**Background**

Homes and small shops in the Philippines run on a nominal 220 V, 60 Hz supply that sags for hours at a time. Many also own 110 V appliances. They need a portable step transformer with a variable input setting, which restores both voltages and can be carried to wherever the appliance stands.

**Goals**

- Feed up to 300 VA in total, continuously, in rooms of up to 35 °C, while the supply lies anywhere between 150 and 220 V.
- Offer one 110 V and one 220 V outlet, each within 6% of its marked voltage once set.
- Let the user adjust by hand, see the output voltage, and switch off without unplugging. Coming from off, the load must get the lowest output first.
- Be carried in one hand. The carrying parts must bear three times the unit's weight, for jerks.

**Constraints**

- Plug and outlets: two-blade NEMA 1-15 pattern, blades 6.35 x 1.5 mm at 12.7 mm centres, for the local 250 V use. Wall sockets have no earth contact, so homes with a separate earth wire must be able to connect it.
- Isolation of the outlets from the mains is not required.
- Room on the shelf: 265 x 155 x 210 mm, cord excluded. Mass: 6 kg at most.
- Indoor use, IP20.
- If the control is rotary, it may need at most 0.6 N m and must stand 1.2 N m against its ends.
- A short circuit, a lasting overload or a supply that recovers while the unit is set low must not start a fire. After a short circuit the user must be able to restore service without opening the case.
- Volume: 3,000 a year.
- Build cost: 40 US dollars, with tooling written off over five years.

## Design

## What the sagging supply asks of the transformer

I rate the unit at 350 VA, to have a margin over 300 VA. With about 17 W of losses, the input current at 145 V is 367 / 145 = 2.5 A. The 110 V outlet gives 350 / 110 = 3.2 A.

For carrying, three times the 6 kg limit is 3 x 6 x 9.81 = 177 N at the handle.

| Choice | Option | Verdict |
|---|---|---|
| Transformer | Separate windings | All 300 VA passes through the core. Scaled from the core and copper below, these weigh about 5.2 kg, and the unit over 7 kg. Loses on mass. |
| | One tapped winding | At worst half the power is transformed (220 V in, 110 V out). Chosen, as isolation isn't required. |
| Adjustment | Brush sliding on a ring winding | Finer than 6% needs, and asks for a ring core with a bared track. Loses on cost. |
| | Relays and a control board | Needs no user, but adds a board and a relay for each tap. Loses on cost. |
| | Hand-turned tap selector | Chosen. |

## Six settings, one winding

The taps lie at 145, 160, 175, 190, 205 and 220 V. The worst supply lies midway between the two lowest, an error of 7.5 / 145 = 5.2%. Five even settings from 150 V would give 8.75 / 150 = 5.8%, which leaves almost nothing for the drop under load.

The core is a standard EI 114 with a 38 mm tongue and a 45 mm stack. At 1.9 turns a volt it has 418 turns, and the flux density is 1 / (4.44 x 60 x 1.9 x 0.00168 m²) = 1.18 T. The wire is 0.95 mm, or 0.71 mm². Its worst stretch lies between the 110 V and 145 V taps: 2.5 / 0.71 = 3.5 A/mm². Copper fills 418 x 0.71 / (19 x 57) = 27% of the window.

The core weighs about 2.9 kg and the copper 0.6 kg. Stamped laminations and a coil wound on a plain bobbin serve the cost aim better than a ring core.

## A selector that never shorts two taps

A bridge that touched two taps at once would short 15 V of winding. So the moving bridge is 1.52 mm thick, and the gap between neighbouring 6 mm contact heads is 2 x 12.5 x sin 22.5° - 6 = 3.6 mm. It breaks before it makes.

The seven positions are 45 degrees apart. OFF lies beside the 220 V tap, so the first click gives the lowest output. A stop blocks the way from OFF straight to 145 V.

Two sprung sliders run on a cam in the housing's wall. With 8 N each at the 17 mm crests, flanks of about 30 degrees and a greased friction of 0.1, the torque is 2 x 8 x 17 x tan 36° = 0.2 N m.

A bought seven-way switch would save moulds, but it must break first, carry 2.5 A and have OFF in the right place. I make our own; the two haven't been costed against each other.

## Carrying 5.45 kg by a thin roof

The case is two U shapes. The chassis is floor, front and rear; the cover is roof and sides. With the cover off, the transformer and its wiring are open from three directions, which a deep box with a lid wouldn't allow. Sixteen M4 screws join the two.

The handle pulls on the roof at two screws, 88 N each. Across the 130 mm width that is a moment of 88 x 130 / 4 = 2,860 N mm. The 0.91 mm roof, even with half its length helping each screw, would see about 200 MPa, while DC01 may yield at 140 MPa. A channel 16 mm wide and 11 mm high under each screw brings this to about 44 MPa.

The handle is die-cast zinc, 4.5 mm thick at mid-span. As a simple beam between its screws it sees 177 x 76 / 4 / 35 mm³ = 96 MPa, about half the alloy's yield.

## Faults, heat and earth

A T3.15 A fuse in a rear holder clears short circuits and is changed from outside. It would still pass 3.15 x 220 = 690 VA, so a thermal cut-out that opens at 120 °C is bound to the winding. It is also meant for a supply that returns to 220 V on the 145 V setting, where the flux would head for 1.18 x 220 / 145 = 1.8 T and the core saturates; whether it opens soon enough is to be tested.

Copper loss is at worst 1.6² x 2.7 Ω = 7 W, and iron loss about 10 W. Sixteen louvres and the steel case shed it.

A rear stud takes a separate earth lead, and a wire bonds the cover to it.

## Materials and processes at 3,000 a year

| Pieces | Material | Process and what it asks |
|---|---|---|
| Cover | steel DC01, painted | press die; louvres, holes and bends in one tool |
| Chassis | steel DC01, painted | punched and folded; drawn collars give the cover screws thread |
| Handle | zinc, plated | die casting; draft, cored tips |
| Brackets, stiffeners | steel DC01 | stamping; bend radii near the thickness |
| Tap and solder tags | brass C260, tinned | stamping |
| Outlet bodies and faces | PC V0 | injection moulding; draft, slides for the snap arms |
| Outlet contacts | phosphor bronze, tinned | stamping; bends across the rolling direction |
| Bobbin, selector housing, rotor, knob | bakelite | thermoset moulding; draft, threads only in metal |
| Detent sliders | acetal | injection moulding |
| Selector lid, bridge | steel DC01; brass C260 | laser cutting, so no die |
| Selector contacts | brass C260, silvered | cold heading |
| Shaft, bush, knob insert | brass | turning |
| Laminations | electrical steel M400-50A | stamped and stacked |
| Springs | spring steel | coiled |
| Winding, wrap | enamelled copper; paper | wound and varnished |
| Rating plate | aluminium 1050-H14 | cut from sheet and printed |

Bakelite holds the staked tags, which are soldered in place; a thermoplastic would let them sink. The outlet contacts are soldered at the ends of tails that stand out 6 mm below their bodies. Bought parts are the voltmeter, the fuse with its holder, the cut-out, the cord with its plug, the strain relief, the wires with their connectors, the feet and the fasteners.

## Order of assembly

1. Stake the tags in the bobbin, wind and solder the coil, bind on the cut-out, lace the core, bolt on the brackets and varnish.
2. Build the selector: contacts and tags, rotor, greased sliders, then the lid with its bush and shaft.
3. Fit the feet, earth stud, fuse holder, meter, selector, then its leads, and knob to the chassis.
4. Bolt in the transformer, fit the cord, and solder the tap leads and the loom.
5. Fit the handle and outlets to the cover. Connect its bond and leads, which are long enough for it to rise clear, and screw it down.
6. Test the insulation and every tap.

## Check against the brief

| Target | Verdict |
|---|---|
| 300 VA continuous at 35 °C | Rated 350 VA; winding temperature to be tested with the reinforced insulation in |
| 150 to 220 V in, outputs within 6% | 5.2% at worst unloaded; under load to be tested |
| See the output, switch off, lowest output first | Meter across the 220 V output, OFF beside the 220 V tap: met, except that OFF opens only one line |
| Three times its weight | Handle 96 MPa, stiffeners 44 MPa; floor, cover screws and the roof beyond the stiffeners' ends to be tested |
| NEMA 1-15 plug and outlets | Met: blades 6.35 x 1.5 mm, outlet slots 8.5 x 2.2 mm, both at 12.7 mm centres |
| Separate earth | Met by the rear stud |
| 265 x 155 x 210 mm | Met: 238 x 137 x 189 mm over knob, fuse cap, louvres, feet and handle |
| 6 kg | 5.45 kg as drawn; the relay, second pole, insulation and lid must share the other 0.55 kg, and their mass has to be worked out |
| IP20 | Met: louvres open less than 3.5 mm, outlet slots 2.2 mm |
| Control at most 0.6 N m | 0.2 N m greased; estimated 0.5 N m if the grease is lost; to be tested with the second pole fitted |
| 1.2 N m at the ends | To be tested |
| Faults without fire | Fuse and cut-out fitted; to be tested. Not met for the load when the supply recovers |
| Service restored from outside | Met after a short circuit: the fuse cap unscrews by hand |
| 40 dollars at 3,000 a year | Not costed: parts, labour and tooling over 15,000 units must be added up before release; served by the single winding, stamped core, hand selector and laser-cut lid |

Weak spots, of which I accept only the last two, and the rotor seat only if it passes its test at 1.2 N m:

- **Supply recovery.** If the supply returns to 220 V on the 145 V setting, the 220 V outlet can approach 220 x 220 / 145 = 334 V until the user or the cut-out acts. Nothing guards the load meanwhile. An overvoltage relay must cut the input and hold it off until the selector is back at OFF; its trip voltage and speed have to be worked out.
- **Reversible plug.** It fits either way round, so the fuse and OFF may interrupt the neutral. The outlets must be treated as live even at OFF. The selector needs a second pole that opens the other line there, which may stiffen the knob.
- **Earth.** Without the separate lead the case is unearthed. Reinforced insulation must part all live pieces from the metal, so that one failure can't make the case live; it takes room and may hold heat in.
- **Like outlets.** Both take the same plug, so nothing but a printed legend can keep a 110 V appliance out of the 220 V outlet. That outlet needs a self-closing lid, opened on purpose; only another pattern would bar the plug itself, so I ask the buyer whether one is allowed.
- **Rotor seat.** At 1.2 N m the shaft's flat presses on the phenolic with at least 3 x 1,200 / (5.1 x 2.6²) = 104 MPa at its edge.
- **Handle.** The opening is 21 mm high and 68 mm long, enough for three hooked fingers, not a full fist.

Open points, not yet in the model that follows:

- Relay, second pole, insulation and lid: no release without all four.
- Their cost and mass, to be counted within the 40 dollars and the 6 kg.

design.py (build123d, millimetres) builds the pieces and their assembly, and ends with product, the parts list, where each made piece names the folder of its shop programs. Its other words: bodies: what moves as one, the first standing still; joins: how the copies of a body hold; joints: a tree, each at 0 in the pose drawn; holds_by: the pair that keeps a setting, or hand, or load; stops: copies that meet at the end of a range; followers: pushed along until they touch; springs: their two ends; order: each copy with the way it comes from, and how far; show: about six seconds of the product at work; set: formed after fitting; in_place: wound, tied or threaded where it sits; yearly: how many are made in a year; spec: the ratings, loads, sizes and flows of such a product; tools: tool points with their payload; harnesses: wires and cables with their ends, holds and runs, cut to length. Part 1 of 2:

FILE: design.py
"""Tap-switched autotransformer: 350 VA, 60 Hz, 145 to 220 V in, 110 V and 220 V out."""
from math import atan, copysign, cos, degrees, log, radians, sin, tan

from build123d import *


UP = (Align.CENTER, Align.CENTER, Align.MIN)
DOWN = (Align.CENTER, Align.CENTER, Align.MAX)
SIDES = (-1, 1)
DRAFT, PHENOLIC_DRAFT = 0.5, 1
M3_CLEAR, M4_CLEAR, M5_CLEAR, M4_CORE = 3.4, 4.5, 5.5, 3.3
LOCK_WASHER_T, CORE_WASHER_T, PANEL_WASHER_T, SEAT_WASHER_T, LUG_T, M4_NUT_H = 0.5, 0.6, 0.9, 0.8, 0.8, 3.2


def symmetric(*half):
    """A path from the points of its right half."""
    return [(-u, v) for u, v in reversed(half)] + list(half)


# Case
LENGTH, WIDTH, HEIGHT = 207, 130, 155
SHEET, CHASSIS_BEND, FLANGE = 0.91, 1, 13
COVER_BEND = 2
FOOT_D, FOOT_H, FOOT_WEB = 20, 8, 4
FEET = [(sx * 82, sy * 46) for sx in SIDES for sy in SIDES]
TOP, FLOOR = FOOT_H + HEIGHT, FOOT_H + SHEET
END_X, SIDE_Y, CHASSIS_H = LENGTH / 2 - 0.5, WIDTH / 2 - SHEET, HEIGHT - SHEET
FLOOR_FLANGE_L, END_FLANGE_L = 2 * (END_X - FLANGE - 1), CHASSIS_H - 6
WALL_X, SILL_Y, SPINE_W = END_X - SHEET / 2, SIDE_Y - SHEET / 2, 2 * (SIDE_Y - SHEET - CHASSIS_BEND)
COVER_PATH = symmetric(((WIDTH - SHEET) / 2, HEIGHT - SHEET / 2), ((WIDTH - SHEET) / 2, 0))
SPINE_PATH = symmetric((WALL_X, SHEET / 2), (WALL_X, CHASSIS_H - SHEET / 2), (END_X - FLANGE, CHASSIS_H - SHEET / 2))
SILL_PATH = symmetric((SILL_Y, SHEET / 2), (SILL_Y, FLANGE))
POST_PATH = symmetric((SILL_Y, WALL_X), (SILL_Y, END_X - FLANGE))
SCREW_INSET = 6
SCREW_D, SCREW_CLEAR, SCREW_COLLAR = 4, 5.2, 1.1
SCREW_X = END_X - SCREW_INSET
TOP_SCREWS = [(sx * SCREW_X, sy * 42) for sx in SIDES for sy in SIDES]
END_SCREWS = [(sx * SCREW_X, z) for sx in SIDES for z in (33, 115)]
SILL_SCREWS = [(sx * 67, SCREW_INSET) for sx in SIDES]
COVER_SCREWS = [Pos(*at, HEIGHT) for at in TOP_SCREWS]
COVER_SCREWS += [Pos(x, s * WIDTH / 2, z) * Rot(-s * 90, 0, 0) for s in SIDES for x, z in END_SCREWS + SILL_SCREWS]
LOUVRE_L, LOUVRE_W, LOUVRE_H = 56, 15, 3.5
LOUVRE_X, LOUVRE_Z, LOUVRE_PITCH, LOUVRE_ROWS = 45, 41, 18, 4
LOUVRES = [(sx * LOUVRE_X, LOUVRE_Z + LOUVRE_PITCH * row) for sx in SIDES for row in range(LOUVRE_ROWS)]
PLATE_L, PLATE_W, PLATE_T, PLATE_X, PLATE_HOLE, PLATE_CENTRES = 37, 32, 0.46, 82, 1.2, 33

# Handle
HANDLE_L, HANDLE_W, HANDLE_H, HANDLE_T = 108, 16, 25.5, 4.5
HANDLE_TIP_W, HANDLE_LIP, HANDLE_BOW, HANDLE_CROWN = 10, 3.5, 88, 30
HANDLE_FOOT, HANDLE_DRAFT = (34, 47), 3
HANDLE_CENTRES, HANDLE_TAP, HANDLE_DRILL = 76, 10.5, 13  # the M4 holes
STIFFENER_L, STIFFENER_W, STIFFENER_H, STIFFENER_T, STIFFENER_BEND = WIDTH - 10, 16, 11, 1.21, 1.2
TIE_SLOT, TIE_Y, TIE_Z = (8, 3), 22, 7
STIFFENER_PATH = symmetric(*[((STIFFENER_W - STIFFENER_T) / 2, z) for z in (STIFFENER_T / 2, STIFFENER_H)])

# Outlets and plug: NEMA 1-15R and 1-15P
BLADE_W, BLADE_T, BLADE_L, BLADE_PITCH = 6.35, 1.5, 16, 12.7
OUTLETS = [(75, sy * 31.5) for sy in SIDES]  # 110 V, 220 V
BEZEL, BEZEL_H = (16, 24.5), 2.5
FACE, FACE_Z, FACE_T, FACE_SLOT = (11.2, 20), 1, 2, (8.5, 2.2)
CUTOUT, CUTOUT_R, POCKET, POCKET_DEPTH, OUTLET_FLOOR = (13.1, 21.7), 0.5, (8.7, 5.9), 17.5, 1.5  # takes blades to 18.3 long
OUTLET_X = CUTOUT[0] / 2 - 0.15
ARM_W, ARM_T, ARM_L, ARM_SLIT, ARM_GRIP, BARB = 3, 1.8, 13, 1, SHEET + 0.2, 0.6
GUARD_T, STEM_D, STEM_HEAD = 1.3, 3, (5.5, 1.4)
LEAF_T, LEAF_W, LEAF_BEND, JAW_W, JAW_X, TAIL_W, TAIL_L, TAIL_EYE = 0.61, 9.8, 1.25, 5.6, -4.1, 2.8, 10, 1.4
LEAF_Y, LEAF_Z, LEAF_TOP = (BLADE_PITCH - BLADE_T - LEAF_T) / 2, 0.1 - POCKET_DEPTH, FACE_Z + FACE_T - 6.9
LEAF_PATH = [(LEAF_Y - 0.9, LEAF_TOP), (LEAF_Y, LEAF_TOP - 2.2), (LEAF_Y, LEAF_Z),
             (LEAF_Y + 4.25, LEAF_Z + 0.7), (LEAF_Y + 1.1, LEAF_TOP - 3.3), (LEAF_Y + 2.7, LEAF_TOP)]
TAIL_X, TAIL_ROOT = (LEAF_W - TAIL_W) / 2, LEAF_Z + 2.5
CORD_D, PLUG_L = 7, 49

# Transformer: scrapless EI 114, 1.9 turns a volt, 1.18 T
EI, STACK, PACKETS = 114, 45, 8  # 88 sheets of 0.5 at a stacking factor of 0.98
TONGUE, LIMB, WINDOW_H, PACKET = EI / 3, EI / 6, EI / 2, STACK / PACKETS
BOLT_Y, BOLT_Z = (EI - LIMB) / 2, (WINDOW_H + LIMB) / 2
CORE_X, CORE_RISE = -8, 52
TAPS, LOW_VOLTS, RATED_VA, LOST_W, HZ = (220, 205, 190, 175, 160, 145), 110, 350, 17, 60
TAP_AMPS = {volts: round((RATED_VA + LOST_W) / volts, 1) for volts in TAPS}
INPUT_AMPS = max(TAP_AMPS.values())
TURNS_PER_VOLT, WIRE_D = 1.9, 0.95
BORE = (STACK + 0.8, TONGUE + 0.4)
FORMER, FORMER_R = (BORE[0] + 3.7, BORE[1] + 4), 2
BOBBIN_H, CHEEK, CHEEK_T = WINDOW_H - 0.5, (86, 75), 2.4
BUILD, WINDING_H, WRAP_T = 11, BOBBIN_H - 2 * CHEEK_T, 0.5
RAIL, RAIL_X, RAIL_Z, TAP_PITCH = (4, 62), 39.5, BOBBIN_H / 2 + 3, 10
TAP_TAG_T, TAP_TAG_W, TAP_TAG_H, TAP_EYE, TAP_TAIL, TAP_HEAD, TAP_SLOT = 0.91, 6, 10, 3.2, 3, (4.5, 1.2), (1.1, 3.3)
TAP_GRIP, TAP_NOTCH, TAP_STOCK = 3, (8, 5.2), TAP_HEAD[0] * TAP_HEAD[1] / TAP_TAIL
LEAD_X, LEAD_SLOT = 31.5, (11, 2.4)
LEAD_PATH = [(LEAD_X, 0), (LEAD_X, RAIL_Z - 1), *[(RAIL_X - (TAP_TAG_T + WIRE_D) / 2, RAIL_Z + z) for z in (3, 5.5)]]
PROTECTOR = (4, 8, 22)
PROTECTOR_X = -FORMER[0] / 2 - BUILD - PROTECTOR[0] / 2
TAP_SPOTS = [(RAIL_X, (k - 2.5) * TAP_PITCH) for k in range(6)] + [(-RAIL_X, s * 1.5 * TAP_PITCH) for s in SIDES]  # TAPS, 110 V, neutral
BRACKET_T, BRACKET_W, BRACKET_BEND, BRACKET_HOLE, LEDGE_HOLE = 1.9, 16, 1.9, 17, 8
LEDGE_Z = CORE_RISE + BOLT_Z + 16
BRACKET_PATH = [(-LEDGE_HOLE - 6, LEDGE_Z), (BRACKET_T / 2, LEDGE_Z), (BRACKET_T / 2, BRACKET_T / 2), (BRACKET_HOLE + 8, BRACKET_T / 2)]
FLOOR_SCREWS = [(CORE_X + sx * (STACK / 2 + BRACKET_HOLE), sy * BOLT_Y) for sx in SIDES for sy in SIDES]

# Knob; angles run from the right, anticlockwise as the user sees them
KNOB_Z, KNOB_D, KNOB_H, KNOB_NOSE, KNOB_GAP, FLUTES = 28, 23, 15, 17.5, 7.5, 9
SKIRT_D, SKIRT_H = 24.5, 2.5
STEP, OFF_ANGLE, SET_ANGLE = 45, 225, 45
TAP_ANGLES = [OFF_ANGLE - STEP * (k + 1) for k in range(len(TAPS))]
TICK, TICK_R = (3, 0.8), 19.5
INSERT_D, INSERT_L, INSERT_Z, SET_SCREW_D = 12.5, 10, 2, 3
SET_SCREW = Pos(0, 0, INSERT_Z + INSERT_L / 2) * Rot(0, -90, 0)

# Selector; heights in the housing count from its floor
SHAFT_D, SHAFT_PLAY, SHAFT_FLAT, SHAFT_CHAMFER, CLIP_D, CLIP_T, CLIP_GAP, GROOVE_W = 6, 0.04, 1.5, 0.4, 5, 0.7, 0.1, 0.75
BUSH_D, BUSH_PITCH, BUSH_L, COLLAR_D, COLLAR_H = 10, 0.75, 7.2, 15.5, 3
RELIEF_D, RELIEF_W, SPIGOT_D, RIM_D, RIM_H = 8.9, 1.3, 9, 10.5, 0.6
LID_T, LID_BEND, LID_TAB_W, LID_TAB_Y = 1.52, 1.5, 7, 28
HOUSING_R, HOUSING_DEPTH, HOUSING_FLOOR, EAR_X, EAR_R, EAR_T = 24.5, 24, 4, 30, 5, 5
LID_TAB_PATH = [(HOUSING_R - 1, LID_T / 2), (LID_TAB_Y, LID_T / 2), (LID_TAB_Y, LID_T + COLLAR_H + SHEET)]
CREST_R, ROOT_R, FLANK_R, CREST_EDGE, CAM_H, STOP_H = 17, 21, 22, 0.5, 19.5, 11  # the curved flanks press at 30 degrees from root to crest
ROTOR_R, ROTOR_Z, ROTOR_ARM, ROTOR_BAR, ROTOR_SEAT, SEAT_PLAY = 16.6, 3, 8, 14, 6.5, 0.14
DISC_R, DISC_Z, DISC_PLAY = 22, CAM_H + 0.3, 0.3
SLIDER_L, SLIDER_W, SLIDER_H, SLIDER_Z, SLIDER_POCKET, NOSE_R, SPRING_SEAT = 11, 7.4, 9.2, 14.5, 7, 1.2, 5
WAY_W = SLIDER_W + 0.35
CONTACT_R, CONTACT_D, CONTACT_PROUD, CONTACT_TIP, CONTACT_SLOPE, TRENCH = 12.5, 6, 2, 2, 25, (9, 1.5, 1.2)
RIVET_D, RIVET_BORE, RIVET_RIM_D, RIVET_RIM_H = 3, 2.2, 4.6, 0.5
TAG_T, TAG_W, TAG_BEND, TAG_OUT, TAG_H, TAG_SUNK, EYE_D, EYE_INSET = 0.61, 6, 0.6, 5.5, 9, 1, 2.6, 3
TAG_PATH = [(-TAG_W / 2, TAG_T / 2), (TAG_OUT, TAG_T / 2), (TAG_OUT, TAG_H)]
BRIDGE_T, BRIDGE_H, BRIDGE_FOOT, BRIDGE_DROP, BRIDGE_EYE, BRIDGE_EYE_Z = 1.52, 7, 3, 0.6, 3, 3.9
PIN_D, PIN_L, PIN_HOLE, PIN_X = 1.5, 6, 1.6, 10.5
PIN = Pos(PIN_X, 0, CONTACT_PROUD + BRIDGE_EYE_Z + (BRIDGE_EYE - PIN_D) / 2 - BRIDGE_DROP * PIN_X / CONTACT_R) * Rot(90, 0, 0)
LID_Z = -COLLAR_H - LID_T  # this and the next two lines count from the inside of the front wall
GROOVES = (LID_Z - RIM_H - GROOVE_W, BUSH_L + CLIP_GAP)
SHAFT_ENDS = (GROOVES[0] - ROTOR_SEAT, KNOB_GAP + INSERT_Z + INSERT_L - 0.5)
FLAT_L = (ROTOR_SEAT - 1, 8)
ROTOR_TOP = HOUSING_DEPTH - RIM_H - GROOVE_W
FLANK = atan(log(ROOT_R / CREST_R) / radians(STEP / 2))
TIP_R = ROOT_R - NOSE_R / cos(FLANK) + NOSE_R
DETENT_SPRING = {"wire": 0.5, "outer": 4.5, "active_coils": 10, "free_length": 16.2, "fitted_length": TIP_R - SLIDER_L + SLIDER_POCKET - SPRING_SEAT}
BRIDGE_SPRING = {"wire": 0.45, "outer": 4, "active_coils": 4, "free_length": 7, "fitted_length": 4.8}

# Voltmeter
METER_Z, METER_D, METER_FLANGE, METER_BEZEL_D, METER_H, METER_SCREW_R = 101, 67, 5, 52, 10, 30
BARREL_D, BARREL_L, METER_LUG_X, METER_LUG_L = 48, 28, 12, 9
DIAL_D, DIAL_Z, PIVOT_Y, NEEDLE_L, SCALE_ARC, SCALE_VOLTS = 45, 5, -11, 26, 90, 300

# Rear wall, as (y, z): cord, fuse, and a stud for a separate earth lead, as the plug has no earth pin
CORD_AT, CORD_HOLE, FUSE_AT, FUSE_D, FUSE_FLATS, FUSE_DEPTH, EARTH_AT = (40, 70), (15.9, 14), (-25, 75), 12, 11, 26, (-48, 135)
BOND_AT, STUD_FLANGE = (-66, -50), 0.8  # the cover's own earth stud, under its roof
FRONT_HOLES = [(0, KNOB_Z, BUSH_D + 0.2), (0, KNOB_Z + LID_TAB_Y, LID_TAB_W + 0.8, LID_T + 0.9), (0, METER_Z, BARREL_D + 0.5)]
FRONT_HOLES += [(at.position.X, METER_Z + at.position.Y, M3_CLEAR) for at in PolarLocations(METER_SCREW_R, 3, 90)]
REAR_HOLES = [(*CORD_AT, *CORD_HOLE), (*FUSE_AT, FUSE_D + 0.3, FUSE_FLATS + 0.3), (*EARTH_AT, M4_CLEAR)]


def bent(path, thickness, radius):
    """Section of a sheet whose middle follows path, with that inside radius."""
    with BuildSketch() as section:
        with BuildLine():
            FilletPolyline(*path, radius=radius + thickness / 2)
        trace(line_width=thickness)
    return section.sketch


def flatted(d, flats=None):
    """A circle, with two flats if it has to keep a part from turning."""
    with BuildSketch() as section:
        Circle(d / 2)
        if flats:
            Rectangle(2 * d, flats, mode=Mode.INTERSECT)
    return section.sketch


def make_cover():
    walls = [Plane((0, s * WIDTH / 2, 0), (-s, 0, 0), (0, s, 0)) for s in SIDES]
    with BuildPart() as hood:
        with BuildSketch(Plane.YZ):
            Polygon((-LOUVRE_W / 2, 0), (LOUVRE_W / 2, 0), (-LOUVRE_W / 2, LOUVRE_H), align=None)
        extrude(amount=LOUVRE_L / 2, both=True)
        with BuildSketch(Plane.XZ):
            Trapezoid(LOUVRE_L, 2 * LOUVRE_H, 45, align=(Align.CENTER, Align.MIN))
        extrude(amount=LOUVRE_W, both=True, mode=Mode.INTERSECT)
    with BuildPart() as cover:
        extrude(Plane.YZ * bent(COVER_PATH, SHEET, COVER_BEND), LENGTH / 2, both=True)
        with Locations(*[wall * Pos(*at) for wall in walls for at in LOUVRES]):
            add(hood.part)
            add(Pos(0, 0, -SHEET) * hood.part, mode=Mode.SUBTRACT)
        with Locations(*COVER_SCREWS):
            Hole(SCREW_CLEAR / 2, 2 * SHEET)
        with BuildSketch(Plane.XY.offset(HEIGHT)):
            with GridLocations(HANDLE_CENTRES, 0, 2, 1):
                Circle(M4_CLEAR / 2)
            with Locations(*OUTLETS):
                RectangleRounded(*CUTOUT, CUTOUT_R)
        extrude(amount=-SHEET, mode=Mode.SUBTRACT)
    return cover.part


def make_chassis():
    with BuildPart() as chassis:
        extrude(Plane.XZ * bent(SPINE_PATH, SHEET, CHASSIS_BEND), SPINE_W / 2, both=True)
        extrude(Plane.YZ * bent(SILL_PATH, SHEET, CHASSIS_BEND), FLOOR_FLANGE_L / 2, both=True)
        for s, holes in zip(SIDES, (REAR_HOLES, FRONT_HOLES)):
            extrude(Pos(0, 0, CHASSIS_H / 2) * Rot(0, 0, -s * 90) * bent(POST_PATH, SHEET, CHASSIS_BEND), END_FLANGE_L / 2, both=True)
            for y, z, *size in holes:
                extrude(Plane.YZ.offset(s * WALL_X) * Pos(y, z) * flatted(*size), SHEET, both=True, mode=Mode.SUBTRACT)
        with Locations(*[at * Pos(0, 0, -SHEET) for at in COVER_SCREWS]):  # drawn and tapped collars
            Cylinder((SCREW_D + SHEET) / 2, SHEET + SCREW_COLLAR, align=DOWN)
            Hole(SCREW_D / 2, SHEET + SCREW_COLLAR)
        with Locations(*FEET, *FLOOR_SCREWS):
            Hole(M4_CLEAR / 2, SHEET)
        with BuildSketch(Plane.YZ.offset(END_X)):  # a tick for each setting
            with Locations((0, KNOB_Z)), PolarLocations(TICK_R, len(TAPS) + 1, TAP_ANGLES[-1], STEP * len(TAPS), endpoint=True):
                Rectangle(*TICK)
        extrude(amount=-0.2, mode=Mode.SUBTRACT)
    return chassis.part


def under_handle():
    """The room under the handle's bow and tips."""
    inner, outer = HANDLE_FOOT
    with BuildPart() as room:
        with BuildSketch(Plane.XZ) as side:
            with BuildLine():
                haunch = (inner - 3, 15)
                half = Polyline(haunch, (inner, 0), (outer, 0), (HANDLE_L / 2 - 3, HANDLE_LIP), (HANDLE_L, HANDLE_LIP), (HANDLE_L, -40), (0, -40))
                mirror(half, Plane.YZ)
                ThreePointArc(haunch, (0, HANDLE_H - HANDLE_T), (-haunch[0], haunch[1]))
            make_face()
            fillet(side.vertices().group_by(Axis.Y)[-1], 15)
        extrude(amount=50, both=True)
        with GridLocations(2 * outer - 3, 0, 2, 1):  # cores out the tips
            Cone(3, 2.5, 9, align=UP)
    return room.part


def make_handle(tapped=True):
    with BuildPart() as handle:
        with BuildSketch(Plane.XY.offset(HANDLE_H + 1)) as plan:
            with BuildLine():
                x, y = HANDLE_L / 2 + 1, HANDLE_TIP_W / 2 + 1
                for s in SIDES:
                    ThreePointArc((-x, s * y), (0, s * HANDLE_W / 2), (x, s * y))
                    Line((s * x, -y), (s * x, y))
            make_face()
            fillet(plan.vertices(), 5)
        extrude(amount=-HANDLE_H - 2, taper=HANDLE_DRAFT)
        with BuildSketch(Plane.YZ.rotated((0, -60, 0)), mode=Mode.PRIVATE) as section:
            with Locations(Location((0, HANDLE_BOW - HANDLE_CROWN), -90)):
                Circle(HANDLE_CROWN)
        back = revolve(section.sketch, Axis.Y, 120, mode=Mode.PRIVATE)
        add(Pos(0, 0, HANDLE_H - HANDLE_BOW) * back, mode=Mode.INTERSECT)
        fillet(handle.faces().sort_by(Axis.Z)[-1].edges(), 1.2)
        add(under_handle(), mode=Mode.SUBTRACT)
        arch = [e for e in handle.edges(Select.NEW) if abs(e.center().X) < HANDLE_FOOT[0] and abs(e.center().Y) > 3]
        fillet(arch, 2)
        if tapped:
            with GridLocations(HANDLE_CENTRES, 0, 2, 1):
                Hole(2, HANDLE_TAP)
                Hole(M4_CORE / 2, HANDLE_DRILL)
    return handle.part


def make_handle_stiffener():
    """A channel under the roof that takes the pull of one handle screw to the cover's sides."""
    with BuildPart() as stiffener:
        extrude(Plane.XZ * bent(STIFFENER_PATH, STIFFENER_T, STIFFENER_BEND), STIFFENER_L / 2, both=True)
        Hole(M4_CLEAR / 2)
        with BuildSketch(Plane.YZ), Locations((0, TIE_Z)), GridLocations(2 * TIE_Y, 0, 2, 1):  # for a cable tie, either way round
            SlotOverall(*TIE_SLOT)
        extrude(amount=STIFFENER_W, both=True, mode=Mode.SUBTRACT)
    return stiffener.part


def make_rating_plate():
    with BuildPart() as plate:
        with BuildSketch():
            RectangleRounded(PLATE_L, PLATE_W, 1)
            with GridLocations(PLATE_CENTRES, 0, 2, 1):
                Circle(PLATE_HOLE / 2, mode=Mode.SUBTRACT)
        extrude(amount=PLATE_T)
    return plate.part


def make_outlet_body():
    middle = ARM_W + 2 * ARM_SLIT
    with BuildPart() as body:
        with BuildSketch():
            RectangleRounded(*BEZEL, 1.5)
        extrude(amount=BEZEL_H, taper=8)
        fillet(body.edges().group_by(Axis.Z)[-1], 0.7)
        with BuildSketch():
            RectangleRounded(2 * OUTLET_X, CUTOUT[1] - 0.3, 0.8)
        extrude(amount=-POCKET_DEPTH - OUTLET_FLOOR, taper=DRAFT)
        with Locations((0, 0, FACE_Z)):
            Box(FACE[0] + 0.2, FACE[1] + 0.2, FACE_T, align=UP, mode=Mode.SUBTRACT)
        with BuildSketch(Plane.XY.offset(FACE_Z)):  # a cell for each contact, and room for the snap arms between them
            Rectangle(2 * (OUTLET_X - ARM_T), middle + 0.3)
            with GridLocations(0, BLADE_PITCH + 0.7, 1, 2):
                RectangleRounded(*POCKET, 0.2)
            with GridLocations(0, 2 * LEAF_Y, 1, 2):  # grooves hold both edges of the straight leg
                Rectangle(LEAF_W + 0.6, LEAF_T + 0.5)
        extrude(amount=-FACE_Z - POCKET_DEPTH, taper=DRAFT, mode=Mode.SUBTRACT)
        with BuildSketch(Plane.XY.offset(FACE_Z)), GridLocations(0, 2 * LEAF_Y - 1.5, 1, 2):  # room for its flared tip
            Rectangle(LEAF_W + 0.6, 1.5)
        extrude(amount=LEAF_TOP - 2.8 - FACE_Z, taper=DRAFT, mode=Mode.SUBTRACT)
        with Locations(*[(s * TAIL_X, s * LEAF_Y, -POCKET_DEPTH) for s in SIDES]):
            Box(TAIL_W + 0.3, 1.2, OUTLET_FLOOR, align=DOWN, mode=Mode.SUBTRACT)
        Hole(STEM_D / 2 + 0.1)
        with BuildSketch(Plane.YZ):
            Rectangle(middle, ARM_L + ARM_GRIP, align=DOWN[1:])
            with Locations((0, -ARM_GRIP)):
                Rectangle(ARM_W, ARM_L, align=DOWN[1:], mode=Mode.SUBTRACT)
        extrude(amount=OUTLET_X + 1, both=True, mode=Mode.SUBTRACT)
        with BuildSketch(Plane.XZ):
            root, tip = OUTLET_X - 0.5, CUTOUT[0] / 2 + BARB
            Polygon((root, -ARM_GRIP), (root, -6), (tip, -ARM_GRIP - 0.5), (tip, -ARM_GRIP), align=None)
            mirror(about=Plane.YZ)
        extrude(amount=ARM_W / 2, both=True)
    return body.part


def make_outlet_face(staked=True):
    """Its stem passes the body's floor and is heat-staked under it."""
    grip = FACE_Z + POCKET_DEPTH + OUTLET_FLOOR
    stem = grip if staked else grip + STEM_HEAD[1] * (STEM_HEAD[0] / STEM_D) ** 2
    with BuildPart() as face:
        with BuildSketch():
            RectangleRounded(*FACE, 0.5)
            with GridLocations(0, BLADE_PITCH, 1, 2):
                Rectangle(*FACE_SLOT, mode=Mode.SUBTRACT)
        extrude(amount=FACE_T)
        mouths = face.faces().sort_by(Axis.Z)[-1].inner_wires()
        chamfer(mouths.edges().filter_by(Axis.X), 0.9)
        with BuildSketch(), GridLocations(0, BLADE_PITCH - FACE_SLOT[1] - GUARD_T, 1, 2):  # guards lead the blades past the contacts' tips, and hold these down
            Rectangle(FACE_SLOT[0] - 0.5, GUARD_T)
        extrude(amount=LEAF_TOP + 0.3 - FACE_Z, taper=DRAFT)
        with BuildSketch():
            Circle(STEM_D / 2 + grip * tan(radians(DRAFT)))
        extrude(amount=-stem, taper=DRAFT)
        if staked:
            add(turned(STEM_HEAD, start=-grip - STEM_HEAD[1]))
    return face.part


def make_outlet_contact():
    """A sprung U that the blade opens by 0.9 against 13 N, with a solder tail beside it."""
    with BuildPart() as contact:
        extrude(Plane.YZ.offset(JAW_X) * bent(LEAF_PATH, LEAF_T, LEAF_BEND), JAW_W, dir=(1, 0, 0))
        extrude(Plane.YZ * bent([*LEAF_PATH[:2], (LEAF_Y, TAIL_ROOT)], LEAF_T, LEAF_BEND), LEAF_W / 2, both=True)
        with BuildSketch(Plane.XZ.offset(-LEAF_Y)):
            with Locations((TAIL_X, TAIL_ROOT)):
                Rectangle(TAIL_W, TAIL_L, align=DOWN[1:])
            with Locations((TAIL_X, TAIL_ROOT - TAIL_L + TAIL_EYE)):
                Circle(TAIL_EYE / 2, mode=Mode.SUBTRACT)
        extrude(amount=LEAF_T / 2, both=True)
    return contact.part


def make_e_packet():
    with BuildPart() as packet:
        with BuildSketch():
            with Locations((0, -LIMB / 2)):
                Rectangle(EI, WINDOW_H + LIMB)
            with GridLocations(TONGUE + LIMB, 0, 2, 1):
                Rectangle(LIMB, WINDOW_H, mode=Mode.SUBTRACT)
            with Locations(*[(s * BOLT_Y, -BOLT_Z) for s in SIDES]):
                Circle(M5_CLEAR / 2, mode=Mode.SUBTRACT)
        extrude(amount=PACKET / 2, both=True)
    return packet.part


def make_i_packet():
    with BuildPart() as packet:
        Box(EI, LIMB, PACKET)
        with GridLocations(2 * BOLT_Y, 0, 2, 1):
            Hole(M5_CLEAR / 2)
    return packet.part


def make_core_bracket():
    """Its top is a ledge over the core, to which the loom is tied."""
    with BuildPart() as bracket:
        extrude(Plane.XZ * bent(BRACKET_PATH, BRACKET_T, BRACKET_BEND), BRACKET_W / 2, both=True)
        with Locations(Plane.YZ * Pos(0, CORE_RISE)), GridLocations(0, 2 * BOLT_Z, 1, 2):
            Hole(M5_CLEAR / 2)
        with Locations((BRACKET_HOLE, 0), (-LEDGE_HOLE, 0, LEDGE_Z)):
            Hole(M4_CLEAR / 2)
    return bracket.part


def make_bobbin():
    with BuildPart() as bobbin:
        with BuildSketch(Plane.YZ):
            Rectangle(FORMER[1], BOBBIN_H - CHEEK_T)
        extrude(amount=FORMER[0] / 2, both=True, taper=DRAFT)
        fillet([e for e in bobbin.edges() if abs(e.center().X) > BORE[0] / 2 and abs(e.center().Z) < 1], FORMER_R)
        with BuildSketch(Plane.YZ), GridLocations(0, BOBBIN_H - CHEEK_T, 1, 2):
            Rectangle(CHEEK[1], CHEEK_T)
        extrude(amount=CHEEK[0] / 2, both=True, taper=DRAFT)
        with BuildSketch(Plane.XY.offset(RAIL_Z)), GridLocations(2 * RAIL_X, 0, 2, 1):
            RectangleRounded(*RAIL, 1)
        extrude(amount=BOBBIN_H / 2 - 0.5 - RAIL_Z, taper=-DRAFT)
        with BuildSketch():
            Rectangle(*BORE)
        with BuildSketch(Plane.XY.offset(BOBBIN_H / 2)):
            Rectangle(BORE[0] + 0.5, BORE[1] + 0.5)
        mirror(loft(mode=Mode.SUBTRACT), Plane.XY, mode=Mode.SUBTRACT)
        with Locations(*[(*at, RAIL_Z) for at in TAP_SPOTS]):
            Box(*TAP_SLOT, 12, mode=Mode.SUBTRACT)
        with Locations(*[(*at, RAIL_Z - TAP_GRIP) for at in TAP_SPOTS]):  # the staked tails lie in these, out of the wire's way
            Box(*TAP_NOTCH, CHEEK_T, align=DOWN, mode=Mode.SUBTRACT)
        with Locations(*[(copysign(LEAD_X, x), y, RAIL_Z) for x, y in TAP_SPOTS]):
            Box(*LEAD_SLOT, 12, mode=Mode.SUBTRACT)
        with Locations((PROTECTOR_X - PROTECTOR[0], 0, RAIL_Z)):  # notch for the cut-out's leads
            Box(3 * PROTECTOR[0], PROTECTOR[1], 12, mode=Mode.SUBTRACT)
    return bobbin.part


def coil_outline(build):
    return FORMER[0] + 2 * build, FORMER[1] + 2 * build, FORMER_R + build


def make_winding():
    """Each tap is a loop of the wire that rises through the cheek to its tag."""
    with BuildPart() as winding:
        with BuildSketch():
            RectangleRounded(*coil_outline(BUILD))
            RectangleRounded(*coil_outline(0), mode=Mode.SUBTRACT)
        extrude(amount=WINDING_H / 2, both=True)
        for x, y in TAP_SPOTS:
            extrude(Plane((0, y, 0), (x, 0, 0), (0, -x, 0)) * bent(LEAD_PATH, WIRE_D, 1), WIRE_D, both=True)
    return winding.part


def make_coil_wrap():
    """Binds the thermal cut-out to the winding."""
    with BuildSketch() as bound:
        RectangleRounded(*coil_outline(BUILD))
        with Locations((PROTECTOR_X, 0)):
            Trapezoid(FORMER[1] - 2 * FORMER_R, PROTECTOR[0], 16, rotation=90)
    with BuildPart() as wrap:
        with BuildSketch():
            offset(bound.sketch, WRAP_T)
            add(bound.sketch, mode=Mode.SUBTRACT)
        extrude(amount=WINDING_H / 2, both=True)
    return wrap.part


def make_tap_tag(staked=True):
    """Its tail passes the bobbin's rail and is spread under it."""
    with BuildPart() as tag:
        with BuildSketch() as outline:
            Rectangle(TAP_TAG_W, TAP_TAG_H, align=UP[1:])
            Rectangle(TAP_TAIL, TAP_GRIP, align=DOWN[1:])
            with Locations((0, -TAP_GRIP)):
                Rectangle(*(TAP_HEAD if staked else (TAP_TAIL, TAP_STOCK)), align=DOWN[1:])
            chamfer(outline.vertices().group_by(Axis.Y)[-1], TAP_TAG_W / 4)
            with Locations((0, TAP_TAG_H - EYE_INSET)):
                Circle(TAP_EYE / 2, mode=Mode.SUBTRACT)
        extrude(amount=TAP_TAG_T / 2, both=True)
    return tag.part


def contact_places():
    """The six tap contacts, then the common one."""
    return [Rot(0, 0, a) * Pos(CONTACT_R, 0) for a in TAP_ANGLES] + [Rot(0, 0, -90)]


def detent_cam():
    with BuildSketch() as cam:
        with BuildLine():
            corners = [Vector(CREST_R if k % 2 else ROOT_R, 0).rotate(Axis.Z, k * STEP / 2) for k in range(720 // STEP + 1)]
            for ends in zip(corners, corners[1:]):
                RadiusArc(*ends, -FLANK_R)
        make_face()
        fillet(cam.vertices().sort_by_distance((0, 0, 0))[:360 // STEP], CREST_EDGE)
    return cam.sketch


def make_selector_housing():
    with BuildPart() as housing:
        with BuildSketch(Plane.XY.offset(HOUSING_DEPTH)):
            Circle(HOUSING_R)
        extrude(amount=-HOUSING_DEPTH - HOUSING_FLOOR, taper=PHENOLIC_DRAFT)
        with BuildSketch(Plane.XY.offset(HOUSING_DEPTH)):
            SlotCenterToCenter(2 * EAR_X, 2 * EAR_R)
        extrude(amount=-EAR_T, taper=PHENOLIC_DRAFT)
        with BuildSketch(Plane.XY.offset(HOUSING_DEPTH)):
            Circle(DISC_R + DISC_PLAY)
        extrude(amount=CAM_H - HOUSING_DEPTH, taper=PHENOLIC_DRAFT, mode=Mode.SUBTRACT)
        extrude(Pos(0, 0, CAM_H) * detent_cam(), -CAM_H, taper=PHENOLIC_DRAFT, mode=Mode.SUBTRACT)
        with BuildSketch():  # the stop that the rotor's arm meets at both ends
            apex = (ROTOR_ARM / 2 - CAM_H * tan(radians(PHENOLIC_DRAFT))) / sin(radians(STEP))
            Polygon((-3, -apex - 3), (-8.5, -apex - 8.5), (-6, -ROOT_R - 1), (6, -ROOT_R - 1), (8.5, -apex - 8.5), (3, -apex - 3), align=None)
        extrude(amount=STOP_H, taper=PHENOLIC_DRAFT)
        with Locations(*contact_places()):
            Hole(RIVET_D / 2 + 0.05, HOUSING_FLOOR)
            with Locations(((TAG_OUT + TAG_T / 2 - TAG_W / 2) / 2, 0, -HOUSING_FLOOR)):  # keeps the tag from turning
                Box(TAG_OUT + TAG_T + TAG_W / 2, TAG_W + 0.3, 2 * TAG_SUNK, mode=Mode.SUBTRACT)
        with PolarLocations(CONTACT_R - 1, len(TAPS), TAP_ANGLES[-1] + STEP / 2, STEP * len(TAPS)):  # lengthen the creepage between settings
            Box(*TRENCH, align=DOWN, mode=Mode.SUBTRACT)
        with GridLocations(2 * EAR_X, 0, 2, 1):
            Hole(M3_CLEAR / 2)
    return housing.part


def make_selector_rotor():
    with BuildPart() as rotor:
        with BuildSketch(Plane.XY.offset(DISC_Z)):  # runs over the cam, and guides the sliders out to their tips
            Circle(DISC_R)
        extrude(amount=ROTOR_TOP - DISC_Z, taper=PHENOLIC_DRAFT)
        with BuildSketch(Plane.XY.offset(DISC_Z)):
            Circle(ROTOR_R)
            Rectangle(ROTOR_BAR, 3 * ROTOR_R, mode=Mode.INTERSECT)
        extrude(amount=SLIDER_Z - 2 - DISC_Z, taper=PHENOLIC_DRAFT)
        with BuildSketch(Plane.XY.offset(DISC_Z)), Locations((CONTACT_R / 2, 0)):
            SlotCenterToCenter(CONTACT_R, ROTOR_ARM)
        extrude(amount=ROTOR_Z - DISC_Z, taper=PHENOLIC_DRAFT)
        with BuildSketch(Plane.XY.offset(ROTOR_TOP)), GridLocations(0, 2 * SPRING_SEAT + DISC_R - 0.1, 1, 2):  # ways of the sliders, which the lid shuts
            Rectangle(WAY_W, DISC_R)
        extrude(amount=SLIDER_Z - ROTOR_TOP, taper=DRAFT, mode=Mode.SUBTRACT)
        with BuildSketch(Plane.XY.offset(ROTOR_Z)), Locations((CONTACT_R / 2, 0)):  # slot of the bridge
            Rectangle(CONTACT_R + BRIDGE_FOOT + 0.8, BRIDGE_T + 0.35)
        extrude(amount=BRIDGE_H, taper=DRAFT, mode=Mode.SUBTRACT)
        with BuildSketch(), Locations((CONTACT_R / 2, 0)):  # pocket of its spring
            Circle(BRIDGE_SPRING["outer"] / 2 + 0.35)
        extrude(amount=CONTACT_PROUD + BRIDGE_H + BRIDGE_SPRING["fitted_length"], taper=DRAFT, mode=Mode.SUBTRACT)
        with Locations(PIN):
            Hole(PIN_HOLE / 2)
        with BuildSketch(Plane.XY.offset(ROTOR_TOP)):  # D-shaped seat of the shaft
            Circle(SHAFT_D / 2 + SEAT_PLAY)
            split(bisect_by=Plane.YZ.offset(-SHAFT_FLAT - SEAT_PLAY))
        extrude(amount=-ROTOR_SEAT - 0.2, taper=DRAFT, mode=Mode.SUBTRACT)
        with Locations((0, 0, ROTOR_TOP)):
            CounterSinkHole(SHAFT_D / 2 + 0.2, SHAFT_D / 2 + 0.6, ROTOR_SEAT - FLAT_L[0] + 0.2)
        with Locations((0, 0, ROTOR_TOP - ROTOR_SEAT + FLAT_L[0])):  # leads the flat in
            Cone(SHAFT_FLAT, SHAFT_D / 2, SHAFT_FLAT, align=DOWN, mode=Mode.SUBTRACT)
    return rotor.part


def make_detent_slider():
    """Its nose, at the origin, rides on the cam, and the hood over it in the rotor's disc; both are greased."""
    nose_h, flank = DISC_Z - SLIDER_Z, SLIDER_W
    with BuildPart() as slider:
        with BuildSketch(Plane.YZ.offset(-SLIDER_L)):
            Rectangle(SLIDER_W, SLIDER_H, align=UP[1:])
        extrude(amount=SLIDER_L + 0.2, taper=DRAFT)
        with BuildSketch(Plane.XY.offset(nose_h)) as ahead:
            with Locations((NOSE_R / sin(radians(45)) - NOSE_R, 0)):
                Polygon((0, 0), (-flank, -flank), (flank, -flank), (flank, flank), (-flank, flank), align=None)
            fillet(ahead.vertices().sort_by_distance((0, 0, 0))[0], NOSE_R)
        extrude(amount=nose_h + 1, dir=(-tan(radians(PHENOLIC_DRAFT)) / cos(FLANK), 0, -1), mode=Mode.SUBTRACT)
        with BuildSketch(Plane.YZ.offset(-SLIDER_L)), Locations((0, SLIDER_W / 2)):
            Circle(DETENT_SPRING["outer"] / 2 + 0.25)
        extrude(amount=SLIDER_POCKET, taper=DRAFT, mode=Mode.SUBTRACT)
        with Locations((0, 0, (nose_h + SLIDER_H) / 2)):  # cores out the hood
            Box(5, SLIDER_W - 3, 1.3, mode=Mode.SUBTRACT)
    return slider.part


def lid_plate():
    with BuildSketch() as plate:
        Circle(HOUSING_R)
        SlotCenterToCenter(2 * EAR_X, 2 * EAR_R)
        fillet(plate.vertices().filter_by_position(Axis.X, -HOUSING_R, HOUSING_R), 5)
        Circle(SPIGOT_D / 2 + 0.05, mode=Mode.SUBTRACT)
        with GridLocations(2 * EAR_X, 0, 2, 1):
            Circle(M3_CLEAR / 2, mode=Mode.SUBTRACT)
    return plate.sketch


def make_selector_lid():
    """Its tab enters the front wall and keeps the selector from turning."""
    with BuildPart() as lid:
        extrude(lid_plate(), LID_T)
        extrude(Plane.YZ * bent(LID_TAB_PATH, LID_T, LID_BEND), LID_TAB_W / 2, both=True)
    return lid.part


def turned(*steps, start=0, bore=0):
    """A round piece from (diameter, length) steps, upward from start."""
    with BuildPart() as piece:
        for d, length in steps:
            with Locations((0, 0, start)):
                Cylinder(d / 2, length, align=UP)
            start += length
        if bore:
            Hole(bore / 2, 100)
    return piece.part


RIM_STOCK = RIM_H * (RIM_D ** 2 - SHAFT_D ** 2) / (SPIGOT_D ** 2 - SHAFT_D ** 2)


def make_selector_bush(riveted=True):
    rim = (RIM_D, RIM_H) if riveted else (SPIGOT_D, RIM_STOCK)
    with BuildPart() as bush:
        add(turned(rim, (SPIGOT_D, LID_T), (COLLAR_D, COLLAR_H), (RELIEF_D, RELIEF_W), (BUSH_D, BUSH_L - RELIEF_W), start=LID_Z - rim[1], bore=SHAFT_D))
        chamfer(bush.faces().sort_by(Axis.Z)[-1].outer_wire().edges(), 0.5)
    return bush.part


def make_selector_shaft():
    rear, front = SHAFT_ENDS
    with BuildPart() as shaft:
        add(turned((SHAFT_D - SHAFT_PLAY, front - rear), start=rear))
        chamfer(shaft.edges().filter_by(GeomType.CIRCLE), SHAFT_CHAMFER)
        for z in GROOVES:
            add(turned((SHAFT_D, GROOVE_W), start=z, bore=CLIP_D), mode=Mode.SUBTRACT)
        for z, length in zip(SHAFT_ENDS, FLAT_L):
            with Locations((-SHAFT_FLAT - 1, 0, z)):
                Box(2, SHAFT_D, 2 * length, mode=Mode.SUBTRACT)
    return shaft.part


def rivet_profile(riveted):
    """Up to the round tip of the head, whose cone lifts the bridge; the tail is semi-tubular, and its rim is rolled over the tag."""
    grip, shank, bore, rim = TAG_SUNK - HOUSING_FLOOR - TAG_T, RIVET_D / 2, RIVET_BORE / 2, RIVET_RIM_D / 2
    end = grip - RIVET_RIM_H * (1 if riveted else (rim ** 2 - bore ** 2) / (shank ** 2 - bore ** 2))
    tail = [(rim, end), (rim, grip), (shank, grip)] if riveted else [(shank, end)]
    slope = radians(CONTACT_SLOPE)
    apex = CONTACT_PROUD - CONTACT_TIP + CONTACT_TIP / cos(slope)
    cone = [(r, apex - r * tan(slope)) for r in (CONTACT_D / 2, CONTACT_TIP * sin(slope))]
    return [(0, grip + 0.3), (bore, grip + 0.3), (bore, end), *tail, (shank, 0), (CONTACT_D / 2, 0), *cone]


def make_selector_contact(riveted=True):
    with BuildPart() as contact:
        with BuildSketch(Plane.XZ):
            with BuildLine():
                points = [(0, CONTACT_PROUD), *rivet_profile(riveted)]
                Polyline(*points)
                TangentArc(points[0], points[-1], tangent=(1, 0))
            make_face()
        revolve()
    return contact.part


def make_solder_tag():
    with BuildPart() as tag:
        extrude(Plane.XZ * bent(TAG_PATH, TAG_T, TAG_BEND), TAG_W / 2, both=True)
        chamfer(tag.edges().filter_by(Axis.Z).group_by(Axis.X)[0] + tag.edges().filter_by(Axis.X).group_by(Axis.Z)[-1], TAG_W / 4)
        Hole(RIVET_D / 2 + 0.05)
        with Locations(Plane.YZ * Pos(0, TAG_H - EYE_INSET)):
            Hole(EYE_D / 2)
    return tag.part


def make_contact_bridge():
    """Stands on edge, on the common contact and one tap; between two taps it hangs on its pin, clear of both and of the floor."""
    with BuildPart() as bridge:
        with BuildSketch() as outline:
            Rectangle(CONTACT_R + BRIDGE_FOOT, BRIDGE_H, align=UP[1:])
            Rectangle(2.4, BRIDGE_H + 2, align=UP[1:])  # peg for the spring
            Rectangle(CONTACT_R - BRIDGE_FOOT, 0.8, align=UP[1:], mode=Mode.SUBTRACT)
            fillet(outline.vertices().filter_by_position(Axis.Y, 0, 2), 0.3)
            with Locations((0, BRIDGE_EYE_Z)), GridLocations(2 * PIN_X - CONTACT_R, 0, 2, 1):  # it fits either way round
                Circle(BRIDGE_EYE / 2, mode=Mode.SUBTRACT)
        extrude(amount=BRIDGE_T / 2, both=True)
    return bridge.part


def make_detent_spring(size=DETENT_SPRING):
    return turned((size["outer"], size["fitted_length"]), bore=size["outer"] - 2 * size["wire"])


def make_bridge_spring():
    return make_detent_spring(BRIDGE_SPRING)


def make_knob():
    with BuildPart() as knob:
        Cone(KNOB_D / 2, KNOB_D / 2 - 0.4, KNOB_H, align=UP)
        with BuildSketch() as nose:
            Polygon((0, -9), (KNOB_NOSE, -2), (KNOB_NOSE, 2), (0, 9), align=None)
            fillet(nose.vertices(), 2)
        extrude(amount=KNOB_H, taper=1.5)
        fillet(knob.edges().group_by(Axis.Z)[-1], 1.2)
        with PolarLocations(KNOB_D / 2 + 1.1, FLUTES, 60, 240, endpoint=True):
            Cone(2, 2.4, KNOB_H, align=UP, mode=Mode.SUBTRACT)
        Cylinder(SKIRT_D / 2, SKIRT_H, align=UP)
        Hole(INSERT_D / 2 + 1, INSERT_Z)
        Hole(INSERT_D / 2, INSERT_Z + INSERT_L)
        with Locations((KNOB_NOSE - 6, 0, KNOB_H)):  # index line
            Box(12, 1, 0.8, mode=Mode.SUBTRACT)
        with Locations(SET_SCREW):
            Cylinder(M3_CLEAR / 2, KNOB_D, align=UP, mode=Mode.SUBTRACT)
    return knob.part


def make_knob_insert():
    with BuildPart() as insert:
        add(turned((INSERT_D, INSERT_L), bore=SHAFT_D))
        with Locations(Pos(0, 0, INSERT_L / 2) * Rot(0, -90, 0)):
            Cylinder(SET_SCREW_D / 2, INSERT_D, align=UP, mode=Mode.SUBTRACT)
    return insert.part


# Bought parts

def make_screw(d, length):
    """Pan head with a cross recess."""
    head, high = {3: (5.6, 2.4), 4: (8, 3.1), 5: (9.5, 3.7)}[d]
    with BuildPart() as screw:
        add(turned((d, length), (head, high), start=-length))
        fillet(screw.edges().sort_by(Axis.Z)[-1], 0.65 * high)
        with BuildSketch(Plane.XY.offset(high)):
            Rectangle(d, d / 4)
            Rectangle(d / 4, d)
        extrude(amount=-0.6 * high, mode=Mode.SUBTRACT)
    return screw.part


def make_nut(d, locking=False):
    flats, high = {3: (5.5, 2.4), 4: (7, M4_NUT_H), 5: (8, 4.7), 10: (14, 3), 12: (15, 3)}[d]
    with BuildPart() as nut:
        with BuildSketch():
            RegularPolygon(flats / 2, 6, major_radius=False)
            Circle(d / 2, mode=Mode.SUBTRACT)
        extrude(amount=high)
        if locking:
            add(turned((flats - 0.4, d + 1 - high), start=high, bore=d))
    return nut.part


def make_thermal_cutout():
    with BuildPart() as cutout:
        with BuildSketch():
            RectangleRounded(*PROTECTOR[:2], 1.5)
        extrude(amount=-PROTECTOR[2])
    return cutout.part


def make_shaft_clip():
    with BuildPart() as clip:
        add(turned((11, CLIP_T), bore=CLIP_D))
        with Locations((5, 0)):
            Box(10, 4.1, 2, mode=Mode.SUBTRACT)
    return clip.part


def make_foot():
    with BuildPart() as foot:
        Cone(FOOT_D / 2 - 1.5, FOOT_D / 2, FOOT_H, align=UP)
        Hole(4.75, FOOT_H - FOOT_WEB)
        Hole(2.1)
    return foot.part


def make_voltmeter():
    with BuildPart() as meter:
        add(turned((BARREL_D, BARREL_L), (METER_D, METER_FLANGE), (METER_BEZEL_D, METER_H - METER_FLANGE), start=-BARREL_L))
        fillet([face.outer_wire().edge() for face in meter.faces().filter_by(Axis.Z).sort_by(Axis.Z)[-2:]], 1.2)
        with Locations((0, 0, METER_H)):
            Hole(DIAL_D / 2, METER_H - DIAL_Z + 0.5)
            Hole(DIAL_D / 2 + 1, 2)
        with Locations((0, PIVOT_Y, DIAL_Z)):
            Hole(0.8, 6)
        with PolarLocations(METER_SCREW_R, 3, 90):
            Hole(M3_CLEAR / 2)
        with Locations((0, 0, -BARREL_L)), GridLocations(2 * METER_LUG_X, 0, 2, 1):
            Box(0.8, 6, METER_LUG_L, align=DOWN)
    return meter.part


def make_meter_dial():
    with BuildPart() as dial:
        Cylinder(DIAL_D / 2, 0.5, align=DOWN)
        with BuildSketch(), Locations((0, PIVOT_Y)):
            for volts, length in ((10, 2.5), (50, 5)):
                with PolarLocations(NEEDLE_L - 2 + length / 2, SCALE_VOLTS // volts + 1, 90 - SCALE_ARC / 2, SCALE_ARC, endpoint=True):
                    Rectangle(length, 0.4)
        extrude(amount=-0.3, mode=Mode.SUBTRACT)
        with Locations((0, PIVOT_Y)):
            Hole(1.5)
    return dial.part


def make_meter_needle():
    with BuildPart() as needle:
        add(turned((1.5, 7), (5, 0.8), start=-6))
        with Locations((NEEDLE_L / 2, 0, 1.4)):
            Box(NEEDLE_L, 0.7, 0.4)
    return needle.part


def make_fuse_holder():
    with BuildPart() as holder:
        add(turned((9, FUSE_DEPTH), (16, 3), start=-FUSE_DEPTH))
        extrude(flatted(FUSE_D, FUSE_FLATS), -9)
        Hole(2.7, 21)  # takes a 5 x 20 fuse, IEC 60127
        Hole(4, 4)
        with Locations((0, 0, -FUSE_DEPTH), (0, 4.7, -12)):  # end and side tags
            Box(4, 0.8, 6, align=DOWN)
    return holder.part


def make_fuse_cap():
    with BuildPart() as cap:
        add(turned((8, 6), (13, 7), start=-3))
        with Locations((0, 0, -3)):
            Hole(2.7, 2)
        with PolarLocations(7, 12):
            Hole(1)
    return cap.part


def make_strain_relief():
    d, flats = (size - 0.1 for size in CORD_HOLE)
    with BuildPart() as bush:
        with Locations((0, 0, -SHEET)):
            Cone(d / 2 - 1, d / 2 + BARB, 6, align=DOWN)
        Box(2 * d, flats, 2 * d, mode=Mode.INTERSECT)
        extrude(flatted(d, flats), -SHEET)
        Cylinder(9, 4, align=UP)
        Hole(CORD_D / 2)
    return bush.part


def make_plug():
    """Its face is at z = 0 and the cord leaves at the top."""
    with BuildPart() as plug:
        for sections in (((0, 25, 19, 4), (3.5, 25, 19, 4)), ((3.5, 22, 16, 3), (22, 17, 14.5, 3)),
                         ((22, 15, 12.5, 3), (23.5, 15, 12.5, 3)), ((23.5, 17, 15, 3), (27, 16.5, 14.5, 3)),
                         ((27, 14.5, 13.5, 4), (PLUG_L, 11, 11, 4))):  # flange, grip, neck, collar, sleeve
            for z, *size in sections:
                with BuildSketch(Plane.XY.offset(z)):
                    RectangleRounded(*size)
            loft()
        fillet(plug.edges().group_by(Axis.Z)[0], 1)
        for k in range(3):  # slots that let the sleeve bend
            with Locations((0, 0, 32 + 6 * k)), GridLocations(0, 13 - k, 1, 2):
                Box(16, 5, 2, mode=Mode.SUBTRACT)
        for k in range(2):
            with Locations((0, 0, 35 + 6 * k)), GridLocations(14 - k, 0, 2, 1):
                Box(5, 4, 2, mode=Mode.SUBTRACT)
        with Locations((0, 0, 13)), GridLocations(0, 16, 1, 2):  # thumb panels
            Box(11, 2, 12, mode=Mode.SUBTRACT)
    return plug.part


def make_plug_blade():
    with BuildPart() as blade:
        Box(BLADE_T, BLADE_W, BLADE_L, align=DOWN)
        fillet(blade.edges().filter_by(Axis.X).group_by(Axis.Z)[0], 2)
        with Locations(Plane.YZ * Pos(0, -11.8)):
            Hole(1.6)
    return blade.part


# Places
ROOF = Pos(0, 0, TOP)
FRONT = Plane.YZ.offset(END_X).location * Pos(0, FOOT_H)
METER = FRONT * Pos(0, METER_Z)
PANEL = FRONT * Pos(0, KNOB_Z, -SHEET)
SELECTOR = PANEL * Pos(0, 0, LID_Z - HOUSING_DEPTH)
ROTOR, SHAFT = SELECTOR * Rot(0, 0, SET_ANGLE), PANEL * Rot(0, 0, SET_ANGLE)
DETENTS = [ROTOR * Rot(0, 0, s * 90) * Pos(0, 0, SLIDER_Z) for s in SIDES]
DETENT_SEATS = [at * Pos(SPRING_SEAT, 0, SLIDER_W / 2) * Rot(0, 90, 0) for at in DETENTS]
BRIDGE_SEAT = ROTOR * Pos(CONTACT_R / 2, 0, CONTACT_PROUD + BRIDGE_H)
FLIP = Rot(180, 0, 0)
TAGS = [SELECTOR * at * Pos(0, 0, TAG_SUNK - HOUSING_FLOOR) * FLIP for at in contact_places()]

LEAVES = [ROOF * Pos(*at) * Rot(0, 0, a) for at in OUTLETS for a in (180, 0)]
CORE = Pos(CORE_X, 0, FLOOR + CORE_RISE)
BOBBIN = CORE * Pos(0, 0, (BOBBIN_H - WINDOW_H) / 2)
PROTECTOR_TOP = BOBBIN * Pos(PROTECTOR_X, 0, WINDING_H / 2)
CORD, FUSE, EARTH = (Plane((-END_X, y, FOOT_H + z), (0, -1, 0), (-1, 0, 0)).location for y, z in (CORD_AT, FUSE_AT, EARTH_AT))
BOND = ROOF * Pos(*BOND_AT, -SHEET) * FLIP
PLUG = ROOF * Pos(-20, 50, 17) * Rot(0, 0, 79) * Rot(90, 0, 0)


def up(z):
    return Pos(0, 0, z)


if __name__ == "__main__":
    layers = [CORE * Plane.YZ.offset((k + 0.5) * PACKET - STACK / 2).location * Rot(0, 0, 180 * k) for k in range(PACKETS)]
    bolts = [CORE * Plane.YZ.location * Pos(sy * BOLT_Y, sz * BOLT_Z) for sy in SIDES for sz in SIDES]
    grip = STACK / 2 + BRACKET_T
    ears = [PANEL * Pos(s * EAR_X, 0, -COLLAR_H) for s in SIDES]
    meter_holes = [METER * at for at in PolarLocations(METER_SCREW_R, 3, 90)]
    handle_holes = [ROOF * Pos(s * HANDLE_CENTRES / 2, 0, -SHEET) * FLIP for s in SIDES]
    lugs = [EARTH * up(M4_NUT_H), BOND * up(STUD_FLANGE + SEAT_WASHER_T + LUG_T)]
    m3_nut, m4_nut, lock_washer = make_nut(3, locking=True), make_nut(4), turned((8, LOCK_WASHER_T), bore=4.3)
    m3_screw, m4_screw, cover_screw = make_screw(3, 12), make_screw(4, 12), make_screw(SCREW_D, 6)
    assembly = Compound(children=[
        up(FOOT_H) * make_chassis(),  # Chassis-1
        up(FOOT_H) * make_cover(),  # Cover-1
        *[up(FOOT_H) * at * cover_screw for at in COVER_SCREWS],  # Cover screw
        *[Pos(*at) * make_foot() for at in FEET],  # Foot
        *[Pos(*at, FOOT_H - FOOT_WEB) * FLIP * m4_screw for at in FEET],  # Foot screw
        *[Pos(*at, FLOOR) * make_nut(4, locking=True) for at in FEET],  # Foot nut
        ROOF * make_handle(),  # Handle-1
        *[at * make_handle_stiffener() for at in handle_holes],  # Handle stiffener
        *[at * up(STIFFENER_T) * lock_washer for at in handle_holes],  # Handle washer
        *[at * up(STIFFENER_T + LOCK_WASHER_T) * m4_screw for at in handle_holes],  # Handle screw
        ROOF * Pos(PLATE_X, 0) * make_rating_plate(),  # Rating plate-1
        *[ROOF * Pos(*at) * make_outlet_body() for at in OUTLETS],  # Outlet body
        *[ROOF * Pos(*at, FACE_Z) * make_outlet_face() for at in OUTLETS],  # Outlet face
        *[at * make_outlet_contact() for at in LEAVES],  # Outlet contact
        BOBBIN * make_bobbin(),  # Bobbin-1
        BOBBIN * make_winding(),  # Winding-1
        PROTECTOR_TOP * make_thermal_cutout(),  # Thermal cut-out-1
        BOBBIN * make_coil_wrap(),  # Coil wrap-1
        *[BOBBIN * Pos(*at, RAIL_Z) * Plane.YZ.location * make_tap_tag() for at in TAP_SPOTS],  # Tap tag
        *[at * make_e_packet() for at in layers],  # E packet
        *[at * Pos(0, BOLT_Z) * make_i_packet() for at in layers],  # I packet
        *[Pos(CORE_X, s * BOLT_Y, FLOOR) * Rot(0, 0, a) * Pos(STACK / 2, 0) * make_core_bracket() for a in (180, 0) for s in SIDES],  # Core bracket
        *[at * up(grip) * make_screw(5, 55) for at in bolts],  # Core bolt
        *[at * FLIP * up(grip) * turned((10, CORE_WASHER_T), bore=5.3) for at in bolts],  # Core washer
        *[at * FLIP * up(grip + CORE_WASHER_T) * make_nut(5) for at in bolts],  # Core nut
        *[Pos(*at, FOOT_H) * FLIP * make_screw(4, 8) for at in FLOOR_SCREWS],  # Floor screw
        *[Pos(*at, FLOOR + BRACKET_T) * lock_washer for at in FLOOR_SCREWS],  # Floor washer
        *[Pos(*at, FLOOR + BRACKET_T + LOCK_WASHER_T) * m4_nut for at in FLOOR_SCREWS],  # Floor nut
        SELECTOR * make_selector_housing(),  # Selector housing-1
